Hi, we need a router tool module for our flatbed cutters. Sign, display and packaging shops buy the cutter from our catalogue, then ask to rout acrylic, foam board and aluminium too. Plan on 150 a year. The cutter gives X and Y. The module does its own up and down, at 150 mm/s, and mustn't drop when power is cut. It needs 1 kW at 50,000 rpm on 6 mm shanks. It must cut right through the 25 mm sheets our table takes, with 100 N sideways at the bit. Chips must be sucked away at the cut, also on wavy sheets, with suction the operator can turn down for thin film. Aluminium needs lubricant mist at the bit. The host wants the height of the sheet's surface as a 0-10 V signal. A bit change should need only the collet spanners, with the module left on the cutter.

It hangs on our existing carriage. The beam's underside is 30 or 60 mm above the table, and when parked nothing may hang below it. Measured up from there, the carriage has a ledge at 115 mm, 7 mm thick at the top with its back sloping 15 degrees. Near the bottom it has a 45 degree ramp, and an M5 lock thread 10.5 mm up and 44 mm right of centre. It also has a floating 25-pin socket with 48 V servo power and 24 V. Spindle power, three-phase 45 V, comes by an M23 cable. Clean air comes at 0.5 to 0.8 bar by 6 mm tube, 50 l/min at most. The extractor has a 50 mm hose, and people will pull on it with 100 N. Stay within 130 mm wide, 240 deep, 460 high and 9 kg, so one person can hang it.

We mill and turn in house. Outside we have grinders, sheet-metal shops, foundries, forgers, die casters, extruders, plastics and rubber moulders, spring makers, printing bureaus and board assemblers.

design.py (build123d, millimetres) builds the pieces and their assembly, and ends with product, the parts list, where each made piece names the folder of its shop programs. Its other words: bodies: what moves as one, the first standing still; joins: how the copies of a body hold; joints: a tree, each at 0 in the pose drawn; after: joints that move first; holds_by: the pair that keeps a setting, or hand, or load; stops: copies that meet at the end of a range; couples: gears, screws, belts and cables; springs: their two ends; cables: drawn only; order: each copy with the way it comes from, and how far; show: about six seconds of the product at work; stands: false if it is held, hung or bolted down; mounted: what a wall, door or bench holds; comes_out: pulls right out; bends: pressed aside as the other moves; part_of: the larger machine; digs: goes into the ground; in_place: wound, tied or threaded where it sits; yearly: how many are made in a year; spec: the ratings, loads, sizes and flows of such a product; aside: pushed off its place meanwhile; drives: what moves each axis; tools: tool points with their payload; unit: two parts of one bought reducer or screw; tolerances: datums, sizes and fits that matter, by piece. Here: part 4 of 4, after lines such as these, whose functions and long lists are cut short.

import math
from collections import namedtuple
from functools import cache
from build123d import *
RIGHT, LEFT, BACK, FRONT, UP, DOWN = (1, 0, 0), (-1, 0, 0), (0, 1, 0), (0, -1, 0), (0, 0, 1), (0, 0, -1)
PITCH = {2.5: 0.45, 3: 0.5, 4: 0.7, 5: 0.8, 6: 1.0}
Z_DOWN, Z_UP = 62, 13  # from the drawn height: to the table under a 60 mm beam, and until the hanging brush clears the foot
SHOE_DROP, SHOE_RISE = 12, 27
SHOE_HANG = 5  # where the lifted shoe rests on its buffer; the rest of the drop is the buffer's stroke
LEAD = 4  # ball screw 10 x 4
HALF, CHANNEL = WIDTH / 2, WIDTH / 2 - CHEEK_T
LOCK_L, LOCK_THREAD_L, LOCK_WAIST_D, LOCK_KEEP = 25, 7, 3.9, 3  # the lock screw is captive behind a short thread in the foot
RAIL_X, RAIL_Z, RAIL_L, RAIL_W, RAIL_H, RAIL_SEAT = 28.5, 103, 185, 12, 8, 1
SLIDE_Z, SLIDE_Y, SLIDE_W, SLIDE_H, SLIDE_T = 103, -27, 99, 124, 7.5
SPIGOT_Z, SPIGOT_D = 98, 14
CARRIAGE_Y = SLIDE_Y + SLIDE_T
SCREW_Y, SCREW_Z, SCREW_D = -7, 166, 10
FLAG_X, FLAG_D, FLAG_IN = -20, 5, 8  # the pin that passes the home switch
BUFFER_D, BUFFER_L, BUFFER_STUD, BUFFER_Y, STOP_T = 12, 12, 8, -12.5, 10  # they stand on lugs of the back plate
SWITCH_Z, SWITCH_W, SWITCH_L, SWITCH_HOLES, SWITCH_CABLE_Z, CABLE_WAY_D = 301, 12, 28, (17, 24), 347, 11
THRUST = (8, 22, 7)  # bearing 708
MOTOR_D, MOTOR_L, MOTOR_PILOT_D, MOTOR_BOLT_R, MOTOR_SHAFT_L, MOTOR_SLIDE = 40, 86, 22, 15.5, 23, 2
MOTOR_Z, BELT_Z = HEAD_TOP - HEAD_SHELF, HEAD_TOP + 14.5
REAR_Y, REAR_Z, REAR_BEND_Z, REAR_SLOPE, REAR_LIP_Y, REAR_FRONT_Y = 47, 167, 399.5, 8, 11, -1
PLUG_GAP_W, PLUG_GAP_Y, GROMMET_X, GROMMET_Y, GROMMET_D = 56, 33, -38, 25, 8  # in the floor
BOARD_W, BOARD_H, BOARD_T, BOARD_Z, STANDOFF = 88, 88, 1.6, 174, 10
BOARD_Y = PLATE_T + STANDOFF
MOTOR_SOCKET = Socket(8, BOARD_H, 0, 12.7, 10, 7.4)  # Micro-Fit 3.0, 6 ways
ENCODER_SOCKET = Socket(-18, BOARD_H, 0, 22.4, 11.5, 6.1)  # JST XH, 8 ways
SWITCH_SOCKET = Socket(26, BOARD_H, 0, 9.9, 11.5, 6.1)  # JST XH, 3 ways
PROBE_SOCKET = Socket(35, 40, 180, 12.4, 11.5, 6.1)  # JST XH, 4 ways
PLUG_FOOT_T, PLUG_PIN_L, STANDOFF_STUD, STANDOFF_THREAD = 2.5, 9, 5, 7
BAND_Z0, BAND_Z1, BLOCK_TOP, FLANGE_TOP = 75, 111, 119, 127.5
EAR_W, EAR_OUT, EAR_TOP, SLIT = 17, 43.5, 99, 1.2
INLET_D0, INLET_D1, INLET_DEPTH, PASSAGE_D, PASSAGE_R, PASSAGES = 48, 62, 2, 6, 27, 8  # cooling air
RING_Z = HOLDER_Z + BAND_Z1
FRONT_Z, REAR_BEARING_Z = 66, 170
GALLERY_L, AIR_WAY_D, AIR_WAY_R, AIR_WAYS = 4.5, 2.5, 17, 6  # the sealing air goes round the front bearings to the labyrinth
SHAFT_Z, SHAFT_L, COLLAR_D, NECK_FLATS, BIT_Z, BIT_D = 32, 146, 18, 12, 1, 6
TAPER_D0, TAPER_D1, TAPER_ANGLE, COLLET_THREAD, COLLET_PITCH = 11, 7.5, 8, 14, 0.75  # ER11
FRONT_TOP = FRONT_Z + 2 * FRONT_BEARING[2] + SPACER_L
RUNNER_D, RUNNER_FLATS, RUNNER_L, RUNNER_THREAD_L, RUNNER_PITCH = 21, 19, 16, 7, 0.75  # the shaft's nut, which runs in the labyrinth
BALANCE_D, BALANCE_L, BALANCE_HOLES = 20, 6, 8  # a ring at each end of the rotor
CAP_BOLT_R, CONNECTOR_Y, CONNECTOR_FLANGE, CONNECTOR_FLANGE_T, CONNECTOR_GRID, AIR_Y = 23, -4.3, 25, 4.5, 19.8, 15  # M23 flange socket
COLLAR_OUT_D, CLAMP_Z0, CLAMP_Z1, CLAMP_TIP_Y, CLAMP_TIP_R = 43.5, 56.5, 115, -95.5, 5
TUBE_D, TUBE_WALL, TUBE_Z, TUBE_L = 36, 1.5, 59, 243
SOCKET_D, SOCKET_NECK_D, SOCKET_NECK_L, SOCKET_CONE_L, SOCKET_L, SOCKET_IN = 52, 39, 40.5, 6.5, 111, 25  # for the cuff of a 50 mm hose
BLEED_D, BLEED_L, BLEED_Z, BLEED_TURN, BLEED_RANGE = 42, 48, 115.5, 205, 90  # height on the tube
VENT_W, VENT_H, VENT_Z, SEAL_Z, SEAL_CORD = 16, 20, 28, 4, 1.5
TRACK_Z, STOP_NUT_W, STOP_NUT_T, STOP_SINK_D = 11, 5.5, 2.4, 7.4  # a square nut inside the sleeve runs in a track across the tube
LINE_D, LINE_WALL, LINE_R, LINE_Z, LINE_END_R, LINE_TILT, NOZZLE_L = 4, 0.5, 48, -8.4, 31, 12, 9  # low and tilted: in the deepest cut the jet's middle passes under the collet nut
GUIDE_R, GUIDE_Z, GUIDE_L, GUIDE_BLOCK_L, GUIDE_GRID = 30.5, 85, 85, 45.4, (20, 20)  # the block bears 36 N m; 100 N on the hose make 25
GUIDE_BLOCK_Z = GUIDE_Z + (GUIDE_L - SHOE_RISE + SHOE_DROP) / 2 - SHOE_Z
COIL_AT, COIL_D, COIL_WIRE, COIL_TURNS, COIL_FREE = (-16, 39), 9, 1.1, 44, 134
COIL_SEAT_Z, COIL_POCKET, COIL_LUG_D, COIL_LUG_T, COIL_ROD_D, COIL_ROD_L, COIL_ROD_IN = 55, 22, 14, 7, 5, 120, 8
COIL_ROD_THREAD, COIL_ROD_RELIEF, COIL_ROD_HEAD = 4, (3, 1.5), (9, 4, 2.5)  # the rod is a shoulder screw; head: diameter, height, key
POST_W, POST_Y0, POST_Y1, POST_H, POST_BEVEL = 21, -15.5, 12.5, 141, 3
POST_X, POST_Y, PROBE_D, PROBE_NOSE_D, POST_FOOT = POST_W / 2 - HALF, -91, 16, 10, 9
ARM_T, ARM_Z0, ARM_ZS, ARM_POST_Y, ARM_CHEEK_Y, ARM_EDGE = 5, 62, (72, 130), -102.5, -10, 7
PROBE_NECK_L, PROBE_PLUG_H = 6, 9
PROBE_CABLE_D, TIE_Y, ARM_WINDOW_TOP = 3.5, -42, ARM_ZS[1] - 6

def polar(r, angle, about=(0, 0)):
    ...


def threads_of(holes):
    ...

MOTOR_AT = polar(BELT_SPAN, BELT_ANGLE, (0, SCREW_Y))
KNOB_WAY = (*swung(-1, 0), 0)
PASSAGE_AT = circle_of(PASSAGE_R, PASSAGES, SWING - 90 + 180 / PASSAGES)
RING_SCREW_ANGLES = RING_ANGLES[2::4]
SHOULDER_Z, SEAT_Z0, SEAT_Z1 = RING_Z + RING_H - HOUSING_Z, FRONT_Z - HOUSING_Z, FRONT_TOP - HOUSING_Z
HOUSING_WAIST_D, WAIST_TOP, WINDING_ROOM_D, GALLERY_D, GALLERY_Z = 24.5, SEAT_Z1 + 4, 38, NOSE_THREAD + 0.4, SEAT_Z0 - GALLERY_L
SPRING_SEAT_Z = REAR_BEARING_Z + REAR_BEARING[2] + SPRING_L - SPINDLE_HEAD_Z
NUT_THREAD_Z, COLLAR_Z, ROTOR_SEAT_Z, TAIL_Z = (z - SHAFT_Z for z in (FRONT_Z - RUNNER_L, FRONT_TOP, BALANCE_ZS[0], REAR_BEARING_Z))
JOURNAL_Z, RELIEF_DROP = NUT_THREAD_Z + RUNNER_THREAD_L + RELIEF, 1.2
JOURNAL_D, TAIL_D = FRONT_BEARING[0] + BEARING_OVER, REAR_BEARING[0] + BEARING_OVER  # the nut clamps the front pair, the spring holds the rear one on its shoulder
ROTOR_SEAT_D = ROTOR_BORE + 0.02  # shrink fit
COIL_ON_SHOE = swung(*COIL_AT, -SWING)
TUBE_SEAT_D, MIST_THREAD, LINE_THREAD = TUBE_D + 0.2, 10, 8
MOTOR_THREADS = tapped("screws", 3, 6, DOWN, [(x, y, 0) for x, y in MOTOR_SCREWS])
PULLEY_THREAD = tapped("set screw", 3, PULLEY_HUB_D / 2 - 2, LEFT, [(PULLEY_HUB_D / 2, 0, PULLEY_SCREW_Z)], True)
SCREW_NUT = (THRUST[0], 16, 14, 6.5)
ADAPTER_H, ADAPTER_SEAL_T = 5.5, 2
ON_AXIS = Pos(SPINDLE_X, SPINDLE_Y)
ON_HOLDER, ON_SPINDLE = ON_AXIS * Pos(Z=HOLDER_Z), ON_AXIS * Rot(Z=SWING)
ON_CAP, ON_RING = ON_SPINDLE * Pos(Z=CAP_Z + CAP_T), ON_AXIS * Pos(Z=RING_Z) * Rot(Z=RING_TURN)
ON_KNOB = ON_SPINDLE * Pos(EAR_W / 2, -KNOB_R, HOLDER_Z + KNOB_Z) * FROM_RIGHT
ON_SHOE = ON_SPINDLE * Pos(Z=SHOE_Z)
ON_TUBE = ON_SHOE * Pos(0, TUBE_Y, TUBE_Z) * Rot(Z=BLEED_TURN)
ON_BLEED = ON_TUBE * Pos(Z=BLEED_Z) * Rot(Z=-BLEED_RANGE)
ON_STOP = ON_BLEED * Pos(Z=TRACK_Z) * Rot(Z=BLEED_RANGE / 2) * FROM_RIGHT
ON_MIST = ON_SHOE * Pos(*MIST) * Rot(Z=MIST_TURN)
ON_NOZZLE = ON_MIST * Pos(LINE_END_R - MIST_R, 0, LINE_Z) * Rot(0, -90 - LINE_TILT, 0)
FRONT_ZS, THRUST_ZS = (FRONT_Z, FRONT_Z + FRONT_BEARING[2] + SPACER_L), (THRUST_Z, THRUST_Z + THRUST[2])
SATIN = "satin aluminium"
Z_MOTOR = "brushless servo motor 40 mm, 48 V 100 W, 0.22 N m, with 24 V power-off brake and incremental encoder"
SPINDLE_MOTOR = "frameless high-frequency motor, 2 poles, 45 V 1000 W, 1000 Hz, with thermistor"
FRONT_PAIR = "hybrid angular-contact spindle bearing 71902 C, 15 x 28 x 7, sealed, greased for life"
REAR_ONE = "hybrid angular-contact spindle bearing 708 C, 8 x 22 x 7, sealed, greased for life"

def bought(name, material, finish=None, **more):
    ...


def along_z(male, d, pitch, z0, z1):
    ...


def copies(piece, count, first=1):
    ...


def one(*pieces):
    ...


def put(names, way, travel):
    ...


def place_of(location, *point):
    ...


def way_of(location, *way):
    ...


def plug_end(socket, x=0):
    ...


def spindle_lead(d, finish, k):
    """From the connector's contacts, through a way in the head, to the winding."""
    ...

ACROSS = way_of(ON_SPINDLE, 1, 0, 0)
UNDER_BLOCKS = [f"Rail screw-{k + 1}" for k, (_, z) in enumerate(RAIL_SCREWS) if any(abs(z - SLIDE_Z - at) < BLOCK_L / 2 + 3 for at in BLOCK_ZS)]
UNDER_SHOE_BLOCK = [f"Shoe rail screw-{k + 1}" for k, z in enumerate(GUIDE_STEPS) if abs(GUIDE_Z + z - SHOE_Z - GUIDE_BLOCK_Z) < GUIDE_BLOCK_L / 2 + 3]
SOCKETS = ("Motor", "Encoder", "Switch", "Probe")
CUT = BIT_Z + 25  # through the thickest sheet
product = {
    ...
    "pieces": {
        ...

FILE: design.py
        "Z motor": bought(Z_MOTOR, "steel", "black paint", grams=440, threads=threads_of(MOTOR_THREADS)),
        "Z motor rotor": bought(Z_MOTOR, "steel", grams=110),
        "Screw bearing outer ring": bought("angular-contact ball bearing 708, 8 x 22 x 7", "steel", grams=7),
        "Screw bearing inner ring": bought("angular-contact ball bearing 708, 8 x 22 x 7", "steel", grams=5),
        "Screw pulley": bought("toothed pulley HTD 3M, 24 teeth, flanged, bore 6", "aluminium", grams=11, threads=threads_of(PULLEY_THREAD)),
        "Motor pulley": bought("toothed pulley HTD 3M, 16 teeth, no flanges, bore 6", "aluminium", grams=5, threads=threads_of(PULLEY_THREAD)),
        "Belt": bought("toothed belt HTD 144-3M-6", "rubber", "black rubber", grams=2),
        "Buffer": bought("polyurethane stop buffer 12 x 12, 90 Shore A, with stud M4 x 8", "rubber", "black rubber", grams=3, threads=[along_z(True, 4, 0.7, 0, -BUFFER_STUD)]),
        "Shoe buffer": bought("hollow polyurethane buffer 10 x 20, 90 Shore A, push fit on a 5 mm rod", "rubber", "black rubber", grams=1.4),
        "Spring rod": bought("socket shoulder screw, shoulder 5 x 120, thread M4", "steel", grams=21,
                             threads=[along_z(True, COIL_ROD_THREAD, PITCH[COIL_ROD_THREAD], COIL_ROD_L + COIL_ROD_RELIEF[1], COIL_ROD_L + COIL_ROD_IN)]),
        "Home switch": bought("inductive proximity switch, front sensing, PNP, 24 V 10 mA, range 4", "plastic", "black plastic", grams=12),
        "Surface probe": bought("laser distance sensor, 16 mm barrel, 24 V 40 mA, 0-10 V", "aluminium", "black paint", grams=60),
        "Probe connector": bought("angled sensor connector M8, 4 ways, metal body", "aluminium", SATIN, grams=12),
        "Standoff": bought("hexagon standoff M3 x 10, male and female", "brass", grams=2,
                           threads=[along_z(True, 3, 0.5, 0, -STANDOFF_STUD), along_z(False, 3, 0.5, STANDOFF, STANDOFF - STANDOFF_THREAD)]),
        "Carriage plug": bought("D-sub connector, 25 pins, angled, 5 A a pin, with guide pins for blind mating", "steel", "nickel", grams=16),
        **{f"{name} {part}": bought(f"{kind} {form}", "plastic", colour, grams=1)
           for name, kind, colour in (("Motor", "Micro-Fit 3.0, 6 ways, 8.5 A,", "black plastic"), ("Encoder", "JST XH, 8 ways,", "white plastic"),
                                      ("Switch", "JST XH, 3 ways,", "white plastic"), ("Probe", "JST XH, 4 ways,", "white plastic"))
           for part, form in (("socket", "angled header"), ("plug", "crimp plug"))},
        "Grommet": bought("strain-relief grommet for 3.5 mm cable, hole 8", "rubber", "black rubber", grams=0.4),
        "Switch grommet": bought("slit cable grommet 4 x 11", "rubber", "black rubber", grams=1),
        "Knob": bought("three-lobe knob 33 with stud M6 x 17", "plastic", "#2b2c2e plastic", grams=24, threads=[along_z(True, 6, 1, 0, -EAR_W)]),
        "Spindle stator": bought(SPINDLE_MOTOR, "steel", "copper", grams=340),
        "Spindle rotor": bought(SPINDLE_MOTOR, "steel", grams=100),
        "Front bearing outer ring": bought(FRONT_PAIR, "steel", grams=9),
        "Front bearing inner ring": bought(FRONT_PAIR, "steel", grams=6),
        "Rear bearing outer ring": bought(REAR_ONE, "steel", grams=7),
        "Rear bearing inner ring": bought(REAR_ONE, "steel", grams=4),
        "Preload spring": bought("wave spring washer for a 22 mm bearing, free 3, fitted 1.5, 50 N", "spring steel", "steel", grams=0.5),
        "Collet": bought("spring collet ER11, 6 mm", "spring steel", "steel", grams=5),
        "Collet nut": bought("collet nut ER11, M14 x 0.75, balanced", "steel", "blackened steel", grams=10, threads=[along_z(False, COLLET_THREAD, COLLET_PITCH, 7, -1.4)]),
        "Router bit": bought("carbide router bit 6 x 50, one flute", "steel"),
        "Spindle connector": bought("flange connector M23, 6 pins, 28 A", "brass", "chrome", grams=55),
        "Connector seal": {"bought": "ORING 21.5x1.5"},
        "Air fitting": bought("push-in air fitting M5 for 6 mm tube", "brass", "chrome", grams=7, threads=[along_z(True, 5, 0.8, 0, -5)]),
        "Air seal": bought("sealing washer M5", "brass", grams=0.5),
        "Brush": bought("ring brush 56, nylon bristles 0.3 in a ring with three ears", "nylon", "black plastic", grams=10),
        "Sleeve seal": {"bought": f"ORING {TUBE_D}x{SEAL_CORD}"},
        "Lubricant adapter": bought("reducing nipple M10 x 1 to M8 x 1, with thread sealant", "brass", grams=10, threads=[along_z(True, MIST_THREAD, 1, 0, -7), along_z(False, 8, 1, ADAPTER_H, -1)]),
        "Lubricant seal": bought("sealing washer M8", "nylon", "white plastic", grams=0.3),
        "Lubricant coupling": bought("quick coupling, bore 4, M8 x 1", "brass", "chrome", grams=34, threads=[along_z(True, 8, 1, 0, -7)]),
        "Line fitting": bought("compression fitting M8 x 1 for 4 mm tube, with thread sealant", "brass", "chrome", grams=4, threads=[along_z(True, LINE_THREAD, 1, 0, -6)]),
        "Lock screw": bought("captive socket screw M5 x 25, waisted, 4 mm key", "steel", "blackened steel", grams=4, hosted=True,
                             threads=[along_z(True, 5, 0.8, LOCK_THREAD_L - LOCK_L, -LOCK_L)]),
        "Lock nut": bought("precision lock nut M8 x 1, with locking pad", "steel", grams=6, threads=[along_z(False, THRUST[0], 1, 0, SCREW_NUT[3])]),
        "Sleeve nut": bought("square nut M3, 5.5 x 2.4", "stainless steel", grams=0.4, threads=[along_z(False, 3, 0.5, 0, STOP_NUT_T)]),
        "Cable tie": bought("cable tie 2.5 x 100", "nylon", "black plastic", grams=0.2, flexible=True),
        "Flange screw": {"bought": "ISO4762 M4x16", "finish": "blackened steel"},
        "Probe screw": {"bought": "ISO4762 M3x6", "finish": "blackened steel"},
        **{name: {"bought": size, "finish": "stainless steel"} for name, size in {
            "Cover screw": "ISO7380 M3x8", "Cover front screw": "ISO7380 M3x35", "Housing screw": "ISO7380 M3x6", "Lock spring screw": "ISO7380 M3x6",
            "Brush screw": "ISO4762 M3x6", "Connector screw": "ISO4762 M2.5x10"}.items()},
        **{name: {"bought": size} for size, names in {
            "ISO4762 M3x6": ("Board screw", "Block screw"),
            "ISO4762 M3x8": ("Rail screw", "Shoe rail screw"),
            "ISO4762 M3x10": ("Motor screw", "Plug screw", "Shoe block screw"),
            "ISO4762 M3x12": ("Tube clamp screw",),
            "ISO4762 M3x18": ("Switch screw",),
            "ISO4762 M3x55": ("Spindle cap screw",),
            "ISO4762 M4x6": ("Rest screw",),
            "ISO4762 M4x12": ("Arm screw",),
            "ISO4762 M4x14": ("Strap screw",),
            "ISO4762 M4x16": ("Nut screw",),
            "ISO4762 M4x20": ("Head screw",),
            "ISO4762 M4x25": ("Cheek screw",),
            "ISO4762 M5x8": ("Slide screw",),
            "ISO4762 M5x12": ("Hook screw",),
            "ISO4762 M6x25": ("Holder bolt",),
            "ISO7380 M3x6": ("Tray screw", "Apron screw"),
            "ISO7380 M4x8": ("Guard screw",),
            "ISO10642 M3x6": ("Sleeve screw",),
            "ISO10642 M3x8": ("Spigot screw",),
            "ISO10642 M3x10": ("Bearing cap screw",),
            "ISO4026 M3x4": ("Pulley set screw", "Balancing screw"),
            "ISO4026 M3x6": ("Ring set screw",),
            "ISO7089 M3": ("Motor washer",),
            "ISO7089 M5": ("Lock washer", "Buffer washer"),
            "ISO2338 4x12": ("Holder dowel",),
            "ISO2338 4x16": ("Hook dowel",),
            "ISO2338 4x65": ("Guide rod",),
            "ISO2338 5x30": ("Switch pin",),
        }.items() for name in names},
    },
    "bodies": {
        "frame": one("Back plate"),
        "screw": [*one("Ball screw", "Screw spacer", "Lock nut", "Screw pulley", "Pulley set screw"), *copies("Screw bearing inner ring", 2)],
        "motor rotor": [*one("Z motor rotor", "Motor pulley"), "Pulley set screw-2"],
        "slide": [
            *one("Carriage", "Ball nut", "Switch pin", "Slide plate", "Spigot", "Holder", "Holder bolt", "Guide rod", "Stop rod", "Apron", "Shoe rail", "Spring rod", "Shoe spring",
                 "Buffer washer", "Shoe buffer"),
            *copies("Guide block", 4), *copies("Block screw", 16), *copies("Nut screw", 2), *copies("Slide screw", 8), *copies("Spigot screw", 4),
            *copies("Rest screw", 2), *copies("Holder dowel", 2), *copies("Flange screw", 2), *copies("Apron screw", 2), *copies("Shoe rail screw", 4)],
        "spindle case": [
            *one("Spindle housing", "Stop ring", "Spindle stator", "Nose cap", "Outer spacer", "Rear bearing outer ring", "Preload spring", "Spindle head",
                 "Spindle cap", "Spindle connector", "Connector seal", "Air seal", "Air fitting"),
            *copies("Ring set screw", 3), *copies("Front bearing outer ring", 2), *copies("Spindle cap screw", 4), *copies("Connector screw", 4)],
        "knob": one("Knob"),
        "spindle": [*one("Spindle shaft", "Inner spacer", "Shaft nut", "Spindle rotor", "Rear bearing inner ring", "Collet", "Collet nut", "Router bit"),
                    *copies("Front bearing inner ring", 2), *copies("Balance ring", 2), *copies("Balancing screw", 4)],
        "shoe": [*one("Shoe", "Liner", "Shoe block", "Guide strap", "Brush", "Suction tube", "Hose socket", "Lubricant adapter", "Lubricant seal", "Lubricant coupling", "Line fitting",
                      "Lubricant line", "Nozzle"), *copies("Brush screw", 3), *copies("Tube clamp screw", 2), *copies("Strap screw", 4), *copies("Shoe block screw", 4)],
        "bleed sleeve": [*one("Bleed sleeve", "Sleeve nut", "Sleeve screw"), *copies("Sleeve seal", 2)],
    },
    "tolerances": {  # the spindle's seats, for bearings of class P4 and for the shrink fits
        "Spindle shaft": {"features": [
            {"at": (JOURNAL_D / 2, 0, (JOURNAL_Z + COLLAR_Z) / 2), "size": [-0.002, 0.003]},
            {"at": (ROTOR_SEAT_D / 2, 0, (ROTOR_SEAT_Z + TAIL_Z) / 2), "size": [-0.002, 0.003]},
            {"at": (TAIL_D / 2, 0, (TAIL_Z + SHAFT_L) / 2), "size": [-0.002, 0.002]}]},
        "Spindle housing": {"features": [{"at": (0, 0, (SEAT_Z0 + SEAT_Z1) / 2), "size": [0, 0.006]}]},
        "Spindle head": {"features": [{"at": (0, 0, SPRING_SEAT_Z / 2), "size": [-0.006, 0]}]},
        "Balance ring": {"features": [{"at": (0, 0, BALANCE_L / 2), "size": "JS6"}]},
    },
    "joins": [
        *[[pin, "Back plate-1", "press"] for pin in copies("Hook dowel", 2)],
        *[[pin, "Slide plate-1", "press"] for pin in copies("Holder dowel", 2)],
        ["Switch pin-1", "Carriage-1", "press"],
        ["Guide rod-1", "Holder-1", "press"],
        ["Shoe buffer-1", "Spring rod-1", "press"],
        ["Carriage plug-1", "Board-1", "solder"],
        *[[f"{name} socket-1", "Board-1", "solder"] for name in SOCKETS],
        *[[f"{name} plug-1", f"{name} socket-1", "press"] for name in SOCKETS],  # keyed and latched
        ["Probe connector-1", "Surface probe-1", "press"],  # held by its M8 coupling nut
        ["Cable tie-1", "Probe arm-1", "tie"],
        ["Spindle stator-1", "Spindle housing-1", "glue"],
        *[[ring, "Spindle shaft-1", "press"] for ring in (*copies("Front bearing inner ring", 2), "Rear bearing inner ring-1")],
        *[[ring, "Spindle shaft-1", "press"] for ring in (*copies("Balance ring", 2), "Spindle rotor-1")],  # shrunk on warm
        ["Router bit-1", "Collet-1", "clamp"],  # no cross screw: the nut presses the collet into the shaft's taper
        ["Liner-1", "Shoe-1", "snap"],
        ["Suction tube-1", "Shoe-1", "clamp"],
        ["Hose socket-1", "Suction tube-1", "glue"],
        ["Lubricant line-1", "Line fitting-1", "crimp"],  # the fitting's ferrule bites on the tube
        ["Nozzle-1", "Lubricant line-1", "solder"],
    ],
    "joints": [
        {"name": "z", "type": "slide", "on": "frame", "moves": "slide", "at": (0, CARRIAGE_Y, SLIDE_Z + SPIGOT_Z), "axis": UP, "range": [-Z_DOWN, Z_UP]},
        {"name": "ball screw", "type": "hinge", "on": "frame", "moves": "screw", "at": (0, SCREW_Y, THRUST_ZS[1]), "axis": UP},
        {"name": "z motor", "type": "hinge", "on": "frame", "moves": "motor rotor", "at": (*MOTOR_AT, MOTOR_Z), "axis": UP},
        {"name": "spindle seat", "type": "slide", "on": "slide", "moves": "spindle case", "at": place_of(ON_AXIS, 0, 0, RING_Z), "axis": UP, "range": [0, RING_Z - BIT_Z],
         "comes_out": True, "after": {"knob": 360}, "holds_by": ["Spindle housing-1", "Holder-1"]},  # lifted out to change the bit; loosened, it also turns
        {"name": "spindle", "type": "hinge", "on": "spindle case", "moves": "spindle", "at": place_of(ON_AXIS, 0, 0, FRONT_TOP), "axis": DOWN},
        {"name": "shoe", "type": "slide", "on": "slide", "moves": "shoe", "at": place_of(ON_SHOE, -GUIDE_R - RAIL_H / 2, 0, GUIDE_BLOCK_Z), "axis": UP, "range": [-SHOE_DROP, SHOE_RISE],
         "holds_by": "load"},  # spring and weight keep its brush on the sheet; lifted, it hangs on its buffer
        {"name": "bleed", "type": "hinge", "on": "shoe", "moves": "bleed sleeve", "at": place_of(ON_BLEED, 0, 0, BLEED_L / 2), "axis": UP, "range": [0, BLEED_RANGE],
         "holds_by": ["Sleeve seal-1", "Suction tube-1"]},  # the rings brake it and keep dust out; shut, its running gap still draws 1 % of the air
        {"name": "knob", "type": "screw", "on": "slide", "moves": "knob", "at": place_of(ON_KNOB, 0, 0, 0), "axis": ACROSS, "pitch": 1, "range": [0, 360 * (EAR_W + 1) / 2], "comes_out": True},
    ],
    "stops": [
        {"joint": "shoe", "at": -SHOE_DROP, "between": ["Shoe-1", "Stop rod-1"]},
        {"joint": "shoe", "at": SHOE_RISE, "between": ["Shoe-1", "Holder-1"]},
        {"joint": "bleed", "at": 0, "between": ["Sleeve nut-1", "Suction tube-1"]},
        {"joint": "bleed", "at": BLEED_RANGE, "between": ["Sleeve nut-1", "Suction tube-1"]},
        {"joint": "spindle seat", "at": 0, "between": ["Stop ring-1", "Holder-1"]},
        {"joint": "knob", "at": 0, "between": ["Knob-1", "Holder-1"]},
    ],
    "springs": [{"copy": "Shoe spring-1", "from": ["shoe", place_of(ON_SHOE, *COIL_ON_SHOE, COIL_SEAT_Z)], "to": ["slide", place_of(ON_HOLDER, *COIL_AT, BAND_Z0 + COIL_POCKET)]}],
    "bends": [["Shoe buffer-1", "Shoe-1"]],
    "couples": [
        {"follows": "ball screw", "drive": "z", "ratio": -360 / LEAD, "between": ["Ball screw-1", "Ball nut-1"], "unit": True},
        {"follows": "z motor", "drive": "ball screw", "between": ["Motor pulley-1", "Screw pulley-1"], "belt": "Belt-1"},
    ],
    "drives": [
        {"joint": "z", "by": ["Z motor-1", "Z motor rotor-1"], "rated": 440, "peak": 1000, "speed": 150, "brake": True},  # 0.22 N m x 1.5 on a lead of 4, at 85 %
        {"joint": "spindle", "by": ["Spindle stator-1", "Spindle rotor-1"], "rated": 0.19, "peak": 0.26, "speed": 300000, "brake": False},  # 1 kW at 50,000 rpm
    ],
    "tools": [{"on": "Router bit-1", "at": place_of(ON_AXIS, 0, 0, BIT_Z), "payload_kg": 0.1}],
    # Supply rails, all from the host:
    #   Z phases, 48 V, 2.8 A rated, 7 A peak: host's servo amplifier > carriage plug, two pins a phase > board > motor cable, 0.75 mm2 > Z motor.
    #   24 V, 0.5 A: carriage plug > fuse on the board > home switch and surface probe, each by its own cable, with its signal back to the plug.
    #   24 V brake feed, 0.25 A, through the host's stop circuit: carriage plug > motor cable > brake > switch Q1 on the board, with a free-wheel diode.
    #   5 V, 0.1 A: regulator on the board > identity memory, and encoder cable > encoder and Hall sensors, whose signals go back to the plug.
    #   Spindle, 3 x 45 V, 18 A rated, 25 A peak: host's converter > M23 connector > three leads of 2.5 mm2 > stator; the fourth lead holds thermistor pair and earth.
    # The host's stop button cuts amplifier, converter and brake feed, so the brake holds Z. The board's screws earth the frame.
    # The host's socket floats. As the module is lowered, the hook's lip enters first, then the plug's guide pins, then its shell; the plug is screwed to the frame.
    "cables": [
        {"d": 5.5, "finish": "orange rubber", "through": [
            ["frame", (MOTOR_AT[0] - MOTOR_D / 2, MOTOR_AT[1], MOTOR_Z - 48), LEFT],
            ["frame", (-MOTOR_SOCKET.x - 4, BOARD_Y + 7, MOTOR_Z - 72), DOWN], ["frame", plug_end(MOTOR_SOCKET), DOWN]]},
        {"d": 4, "finish": "grey rubber", "through": [["frame", (MOTOR_AT[0] - 4, MOTOR_AT[1], MOTOR_Z - MOTOR_L), DOWN], ["frame", plug_end(ENCODER_SOCKET), DOWN]]},
        {"d": 2.8, "finish": "black rubber", "through": [
            ["frame", (FLAG_X, -8, SWITCH_Z + SWITCH_L), UP], ["frame", (FLAG_X, 5, SWITCH_CABLE_Z), BACK],
            ["frame", (-SWITCH_SOCKET.x, BOARD_Y + 5, SWITCH_CABLE_Z - 18), DOWN], ["frame", plug_end(SWITCH_SOCKET), DOWN]]},
        {"d": PROBE_CABLE_D, "finish": "black rubber", "through": [
            ["frame", (POST_X - 5, POST_Y + POST_Y1, POST_H + PROBE_NECK_L + PROBE_PLUG_H / 2), BACK],
            ["frame", (-HALF - ARM_T / 2, TIE_Y, POST_H + PROBE_CABLE_D / 2 + 0.1), BACK],
            ["frame", (-HALF - 4, 4, POST_H + 2), BACK], ["frame", (GROMMET_X, GROMMET_Y, REAR_Z - 3), UP], ["frame", (GROMMET_X, GROMMET_Y, REAR_Z + 18), UP],
            ["frame", plug_end(PROBE_SOCKET), UP]]},
        *[spindle_lead(3, finish, k) for k, finish in enumerate(("red rubber", "white rubber", "blue rubber", "grey rubber"))],
    ],
    "order": [
        {"put": one("Back plate")},
        put(one("Chip guard"), FRONT, 25),
        put(copies("Guard screw", 3), FRONT, 12),
        put(one("Lock spring"), RIGHT, 15),
        put(one("Lock spring screw"), FRONT, 25),
        put(one("Lock washer"), FRONT, 10),
        put(one("Lock screw"), FRONT, 30),
        put(copies("Buffer", 2), UP, 10),
        put(copies("Buffer", 2, 3), DOWN, 10),
        put(["Guide rail-1", "Guide block-1", "Guide block-2"], FRONT, 25),
        put(["Guide rail-2", "Guide block-3", "Guide block-4"], FRONT, 25),
        put([name for name in copies("Rail screw", 16) if name not in UNDER_BLOCKS], FRONT, 25),
        {**put(UNDER_BLOCKS, FRONT, 25), "aside": {f"Guide block-{k + 1}": (0, 0, -45) for k in range(4)}},
        put(one("Home switch"), FRONT, 25),
        put(copies("Switch screw", 2), FRONT, 25),
        put(one("Switch grommet"), BACK, 12),
        {"group": "carriage", "steps": [
            {"put": one("Carriage")},
            put(one("Ball screw", "Ball nut"), UP, 80),
            put(copies("Nut screw", 2), UP, 20),
            put(one("Switch pin"), UP, 12)]},
        put(["@carriage"], FRONT, 45),
        put(copies("Block screw", 16), FRONT, 15),
        {"group": "head", "steps": [
            {"put": one("Head block")},
            put(one("Screw bearing outer ring", "Screw bearing inner ring"), UP, 20),
            put(["Screw bearing outer ring-2", "Screw bearing inner ring-2"], UP, 12),
            put(one("Bearing cap"), UP, 10),
            put(copies("Bearing cap screw", 4), UP, 12),
            put(one("Z motor", "Z motor rotor"), DOWN, 40),
            put(copies("Motor washer", 4), UP, 5),
            put(copies("Motor screw", 4), UP, 15)]},
        put(["@head"], UP, 115),
        put(one("Screw spacer"), UP, 30),
        put(one("Lock nut"), UP, 25),
        put(copies("Cheek screw", 2) + copies("Head screw", 2), UP, 30),  # tightened with the carriage run to the top, where its nut holds screw and head in line
        put(one("Screw pulley"), UP, 20),
        put(["Pulley set screw-1"], RIGHT, 8),
        put(one("Motor pulley"), UP, 20),
        put(["Pulley set screw-2"], RIGHT, 8),
        {"put": one("Belt"), "in_place": "wound"},  # slipped over the unflanged pulley, then tensioned by sliding the motor
        put(one("Apron"), FRONT, 15),
        put(copies("Apron screw", 2), FRONT, 10),
        {"group": "slide plate", "steps": [
            {"put": one("Slide plate")},
            put(one("Spigot"), BACK, 12),
            put(copies("Spigot screw", 4), BACK, 14),
            put(copies("Holder dowel", 2) + copies("Rest screw", 2), FRONT, 10)]},
        put(["@slide plate"], FRONT, 20),
        put(copies("Slide screw", 8), FRONT, 20),
        {"group": "holder", "steps": [
            {"put": one("Holder")},
            put(one("Guide rod"), DOWN, 35),
            put(one("Shoe rail", "Shoe block"), KNOB_WAY, 10),
            put([name for name in copies("Shoe rail screw", 4) if name not in UNDER_SHOE_BLOCK], KNOB_WAY, 15),
            {**put(UNDER_SHOE_BLOCK[:1], KNOB_WAY, 15), "aside": {"Shoe block-1": (0, 0, SHOE_RISE)}},
            {**put(UNDER_SHOE_BLOCK[1:], KNOB_WAY, 15), "aside": {"Shoe block-1": (0, 0, -SHOE_DROP)}}]},
        put(["@holder"], FRONT, 20),
        put(copies("Flange screw", 2), FRONT, 20),
        put(one("Holder bolt"), BACK, 50),
        put(copies("Hook dowel", 2), BACK, 10),
        put(one("Mounting hook"), BACK, 15),
        put(copies("Hook screw", 2), BACK, 20),
        {"group": "shoe", "steps": [
            {"put": one("Shoe")},
            put(one("Liner"), UP, 45),
            put(one("Guide strap"), KNOB_WAY, 10),
            put(copies("Strap screw", 4), KNOB_WAY, 16),
            put(one("Brush"), DOWN, 10),
            put(copies("Brush screw", 3), DOWN, 20),
            put(one("Line fitting"), DOWN, 10),
            {"group": "line", "steps": [{"put": one("Lubricant line")}, put(one("Nozzle"), way_of(ON_NOZZLE, 0, 0, 1), 8)]},
            put(["@line"], DOWN, 20),
            put(one("Lubricant adapter"), UP, 10),
            put(one("Lubricant seal"), UP, 5),
            put(one("Lubricant coupling"), UP, 12),
            put(one("Suction tube"), UP, 60),
            put(copies("Tube clamp screw", 2), ACROSS, 35),
            {"group": "bleed sleeve", "steps": [{"put": one("Bleed sleeve")}, put(["Sleeve seal-1"], DOWN, 8), put(["Sleeve seal-2"], UP, 8)]},
            put(["@bleed sleeve"], UP, 135),
            {"put": one("Sleeve nut"), "path": [way_of(ON_STOP, 0, 0, -10), (0, 0, 125)]},  # on a rod, down the tube
            put(one("Sleeve screw"), way_of(ON_STOP, 0, 0, 1), 8),
            put(one("Hose socket"), UP, 30)]},
        put(one("Shoe spring"), DOWN, 115),
        put(["@shoe"], DOWN, 85),
        {"group": "spring rod", "steps": [{"put": one("Spring rod")}, put(one("Buffer washer"), UP, 135), put(one("Shoe buffer"), UP, 135)]},
        put(["@spring rod"], DOWN, 135),  # through lug and spring before the shoe is pushed home, so that the spring can't bow
        put(copies("Shoe block screw", 4), KNOB_WAY, 12),
        put(one("Stop rod"), DOWN, 70),
        put(one("Window tray"), BACK, 10),
        put(copies("Tray screw", 4), BACK, 10),
        put(copies("Standoff", 6), BACK, 10),
        {"group": "board", "steps": [{"put": one("Board")}, put(one("Carriage plug", *[f"{name} socket" for name in SOCKETS]), BACK, 10)]},
        put(["@board"], BACK, 15),
        put(copies("Board screw", 4) + copies("Plug screw", 2), BACK, 22),
        put(one("Motor plug", "Encoder plug", "Switch plug"), UP, 8),
        put(one("Probe plug"), DOWN, 8),
        {"group": "probe", "steps": [
            {"put": one("Probe post")},
            put(one("Surface probe"), UP, 145),
            put(one("Probe screw"), RIGHT, 10),
            put(one("Probe connector"), UP, 8),
            put(one("Probe arm"), LEFT, 10),
            put(copies("Arm screw", 2), LEFT, 15)]},
        put(["@probe"], LEFT, 30),
        put(copies("Arm screw", 2, 3), LEFT, 15),
        {"put": one("Cable tie"), "in_place": "tied"},
        {"group": "rear housing", "steps": [{"put": one("Rear housing")}, put(one("Grommet"), DOWN, 8)]},
        put(["@rear housing"], BACK, 55),
        put(["Housing screw-1"], RIGHT, 10),
        put(["Housing screw-2"], LEFT, 10),
        put(one("Front cover"), UP, 180),
        put(copies("Cover screw", 3), RIGHT, 12),
        put(copies("Cover screw", 3, 4), LEFT, 12),
        put(one("Cover front screw"), FRONT, 38),
        {"group": "spindle", "steps": [
            {"put": one("Spindle housing")},
            put(one("Spindle stator"), UP, 105),
            {"group": "shaft", "steps": [
                {"put": one("Spindle shaft")},
                put(["Balance ring-1"], UP, 85),
                put(one("Spindle rotor"), UP, 80),
                put(["Balance ring-2"], UP, 25),
                put(["Front bearing outer ring-2", "Front bearing inner ring-2"], DOWN, 60),
                put(one("Inner spacer", "Outer spacer"), DOWN, 55),
                put(one("Front bearing outer ring", "Front bearing inner ring"), DOWN, 45),
                put(one("Shaft nut"), DOWN, 38),
                # The whole group is now balanced in the planes of its two rings, to G2.5 at 50,000 rpm (0.06 g mm a plane): the screws are chosen, placed and trimmed to suit.
                put(copies("Balancing screw", 2), ACROSS, 6),
                put(copies("Balancing screw", 2, 3), KNOB_WAY, 6)]},
            put(["@shaft"], DOWN, 130),
            put(one("Nose cap"), DOWN, 32),
            put(one("Rear bearing outer ring", "Rear bearing inner ring"), UP, 32),
            put(one("Preload spring"), UP, 25),
            put(one("Spindle head"), UP, 35),  # straight down, over the stator's leads
            put(one("Spindle cap"), UP, 8),
            put(copies("Spindle cap screw", 4), UP, 60),
            put(one("Spindle connector"), UP, 12),
            put(copies("Connector screw", 4), UP, 35),
            put(one("Connector seal"), UP, 20),
            put(one("Air seal"), UP, 5),
            put(one("Air fitting"), UP, 10),
            put(one("Stop ring"), DOWN, 150),
            *[put([f"Ring set screw-{k + 1}"], way_of(ON_RING, *polar(1, a), 0), 10) for k, a in enumerate(RING_SCREW_ANGLES)],
            put(one("Collet"), DOWN, 16),
            put(one("Collet nut"), DOWN, 15),
            put(one("Router bit"), DOWN, 28)]},
        put(["@spindle"], UP, 180),
        put(one("Knob"), ACROSS, 25),
    ],
    "digs": one("Router bit"),  # into the sheet
    "show": [
        {"move": {"z": SHOE_HANG, "shoe": -SHOE_HANG}, "seconds": 0.6},
        {"move": {"z": Z_UP, "spindle": 1080, "bleed": BLEED_RANGE}, "seconds": 1},
        {"move": {"z": SHOE_HANG, "spindle": 1440}, "seconds": 0.3, "steady": True},
        {"move": {"z": -CUT, "shoe": CUT, "spindle": 3240}, "seconds": 1.5, "steady": True},
        {"move": {"spindle": 4320}, "seconds": 0.9, "steady": True},
        {"move": {"z": SHOE_HANG, "shoe": -SHOE_HANG, "spindle": 5760}, "seconds": 1.2, "steady": True},
        {"move": {"z": Z_UP, "spindle": 6120, "bleed": 0}, "seconds": 0.6},
    ],
    "spec": {
        "grams": 6500,
        "volts": 48,
        "watts": 1100,
        "flows": [
            {"of": "air", "bar": 0.2, "in": place_of(ON_SHOE, 0, -18, 5), "out": place_of(ON_TUBE, 0, 0, TUBE_L - SOCKET_IN + SOCKET_L - 3), "bore": 28},  # suction
            {"of": "air", "bar": 0.2, "in": place_of(ON_SHOE, 0, -18, 5), "out": place_of(ON_TUBE, 0, 0, TUBE_L), "open": {"shoe": CUT}, "bore": 10},  # suction past the spindle's nose, in the deepest cut
            {"of": "air", "bar": 0.8, "in": place_of(ON_CAP, 0, AIR_Y, 12), "out": place_of(ON_SPINDLE, (RUNNER_D + HOUSING_WAIST_D) / 4, 0, FRONT_Z - GALLERY_L / 2), "bore": 1},  # sealing air, to the labyrinth
            {"of": "air", "bar": 0.05, "in": place_of(ON_HOLDER, *PASSAGE_AT[1], BAND_Z1 - INLET_DEPTH / 2), "out": place_of(ON_TUBE, 0, 0, TUBE_L), "bore": 5},  # cooling
            {"of": "oil mist", "bar": 1, "in": place_of(ON_MIST, 0, 0, CLAMP_Z1 + 30), "out": place_of(ON_NOZZLE, 0, 0, NOZZLE_L - 1), "bore": 1.2},
        ],
        "loads": [
            {"on": "Router bit-1", "newtons": 100, "way": RIGHT, "at": place_of(ON_AXIS, 0, 0, BIT_Z + 5)},  # cutting
            {"on": "Hose socket-1", "newtons": 100, "way": ACROSS, "at": place_of(ON_TUBE, 0, 0, TUBE_L + SOCKET_L / 2)},  # a hand's pull on the hose
        ],
    },
}
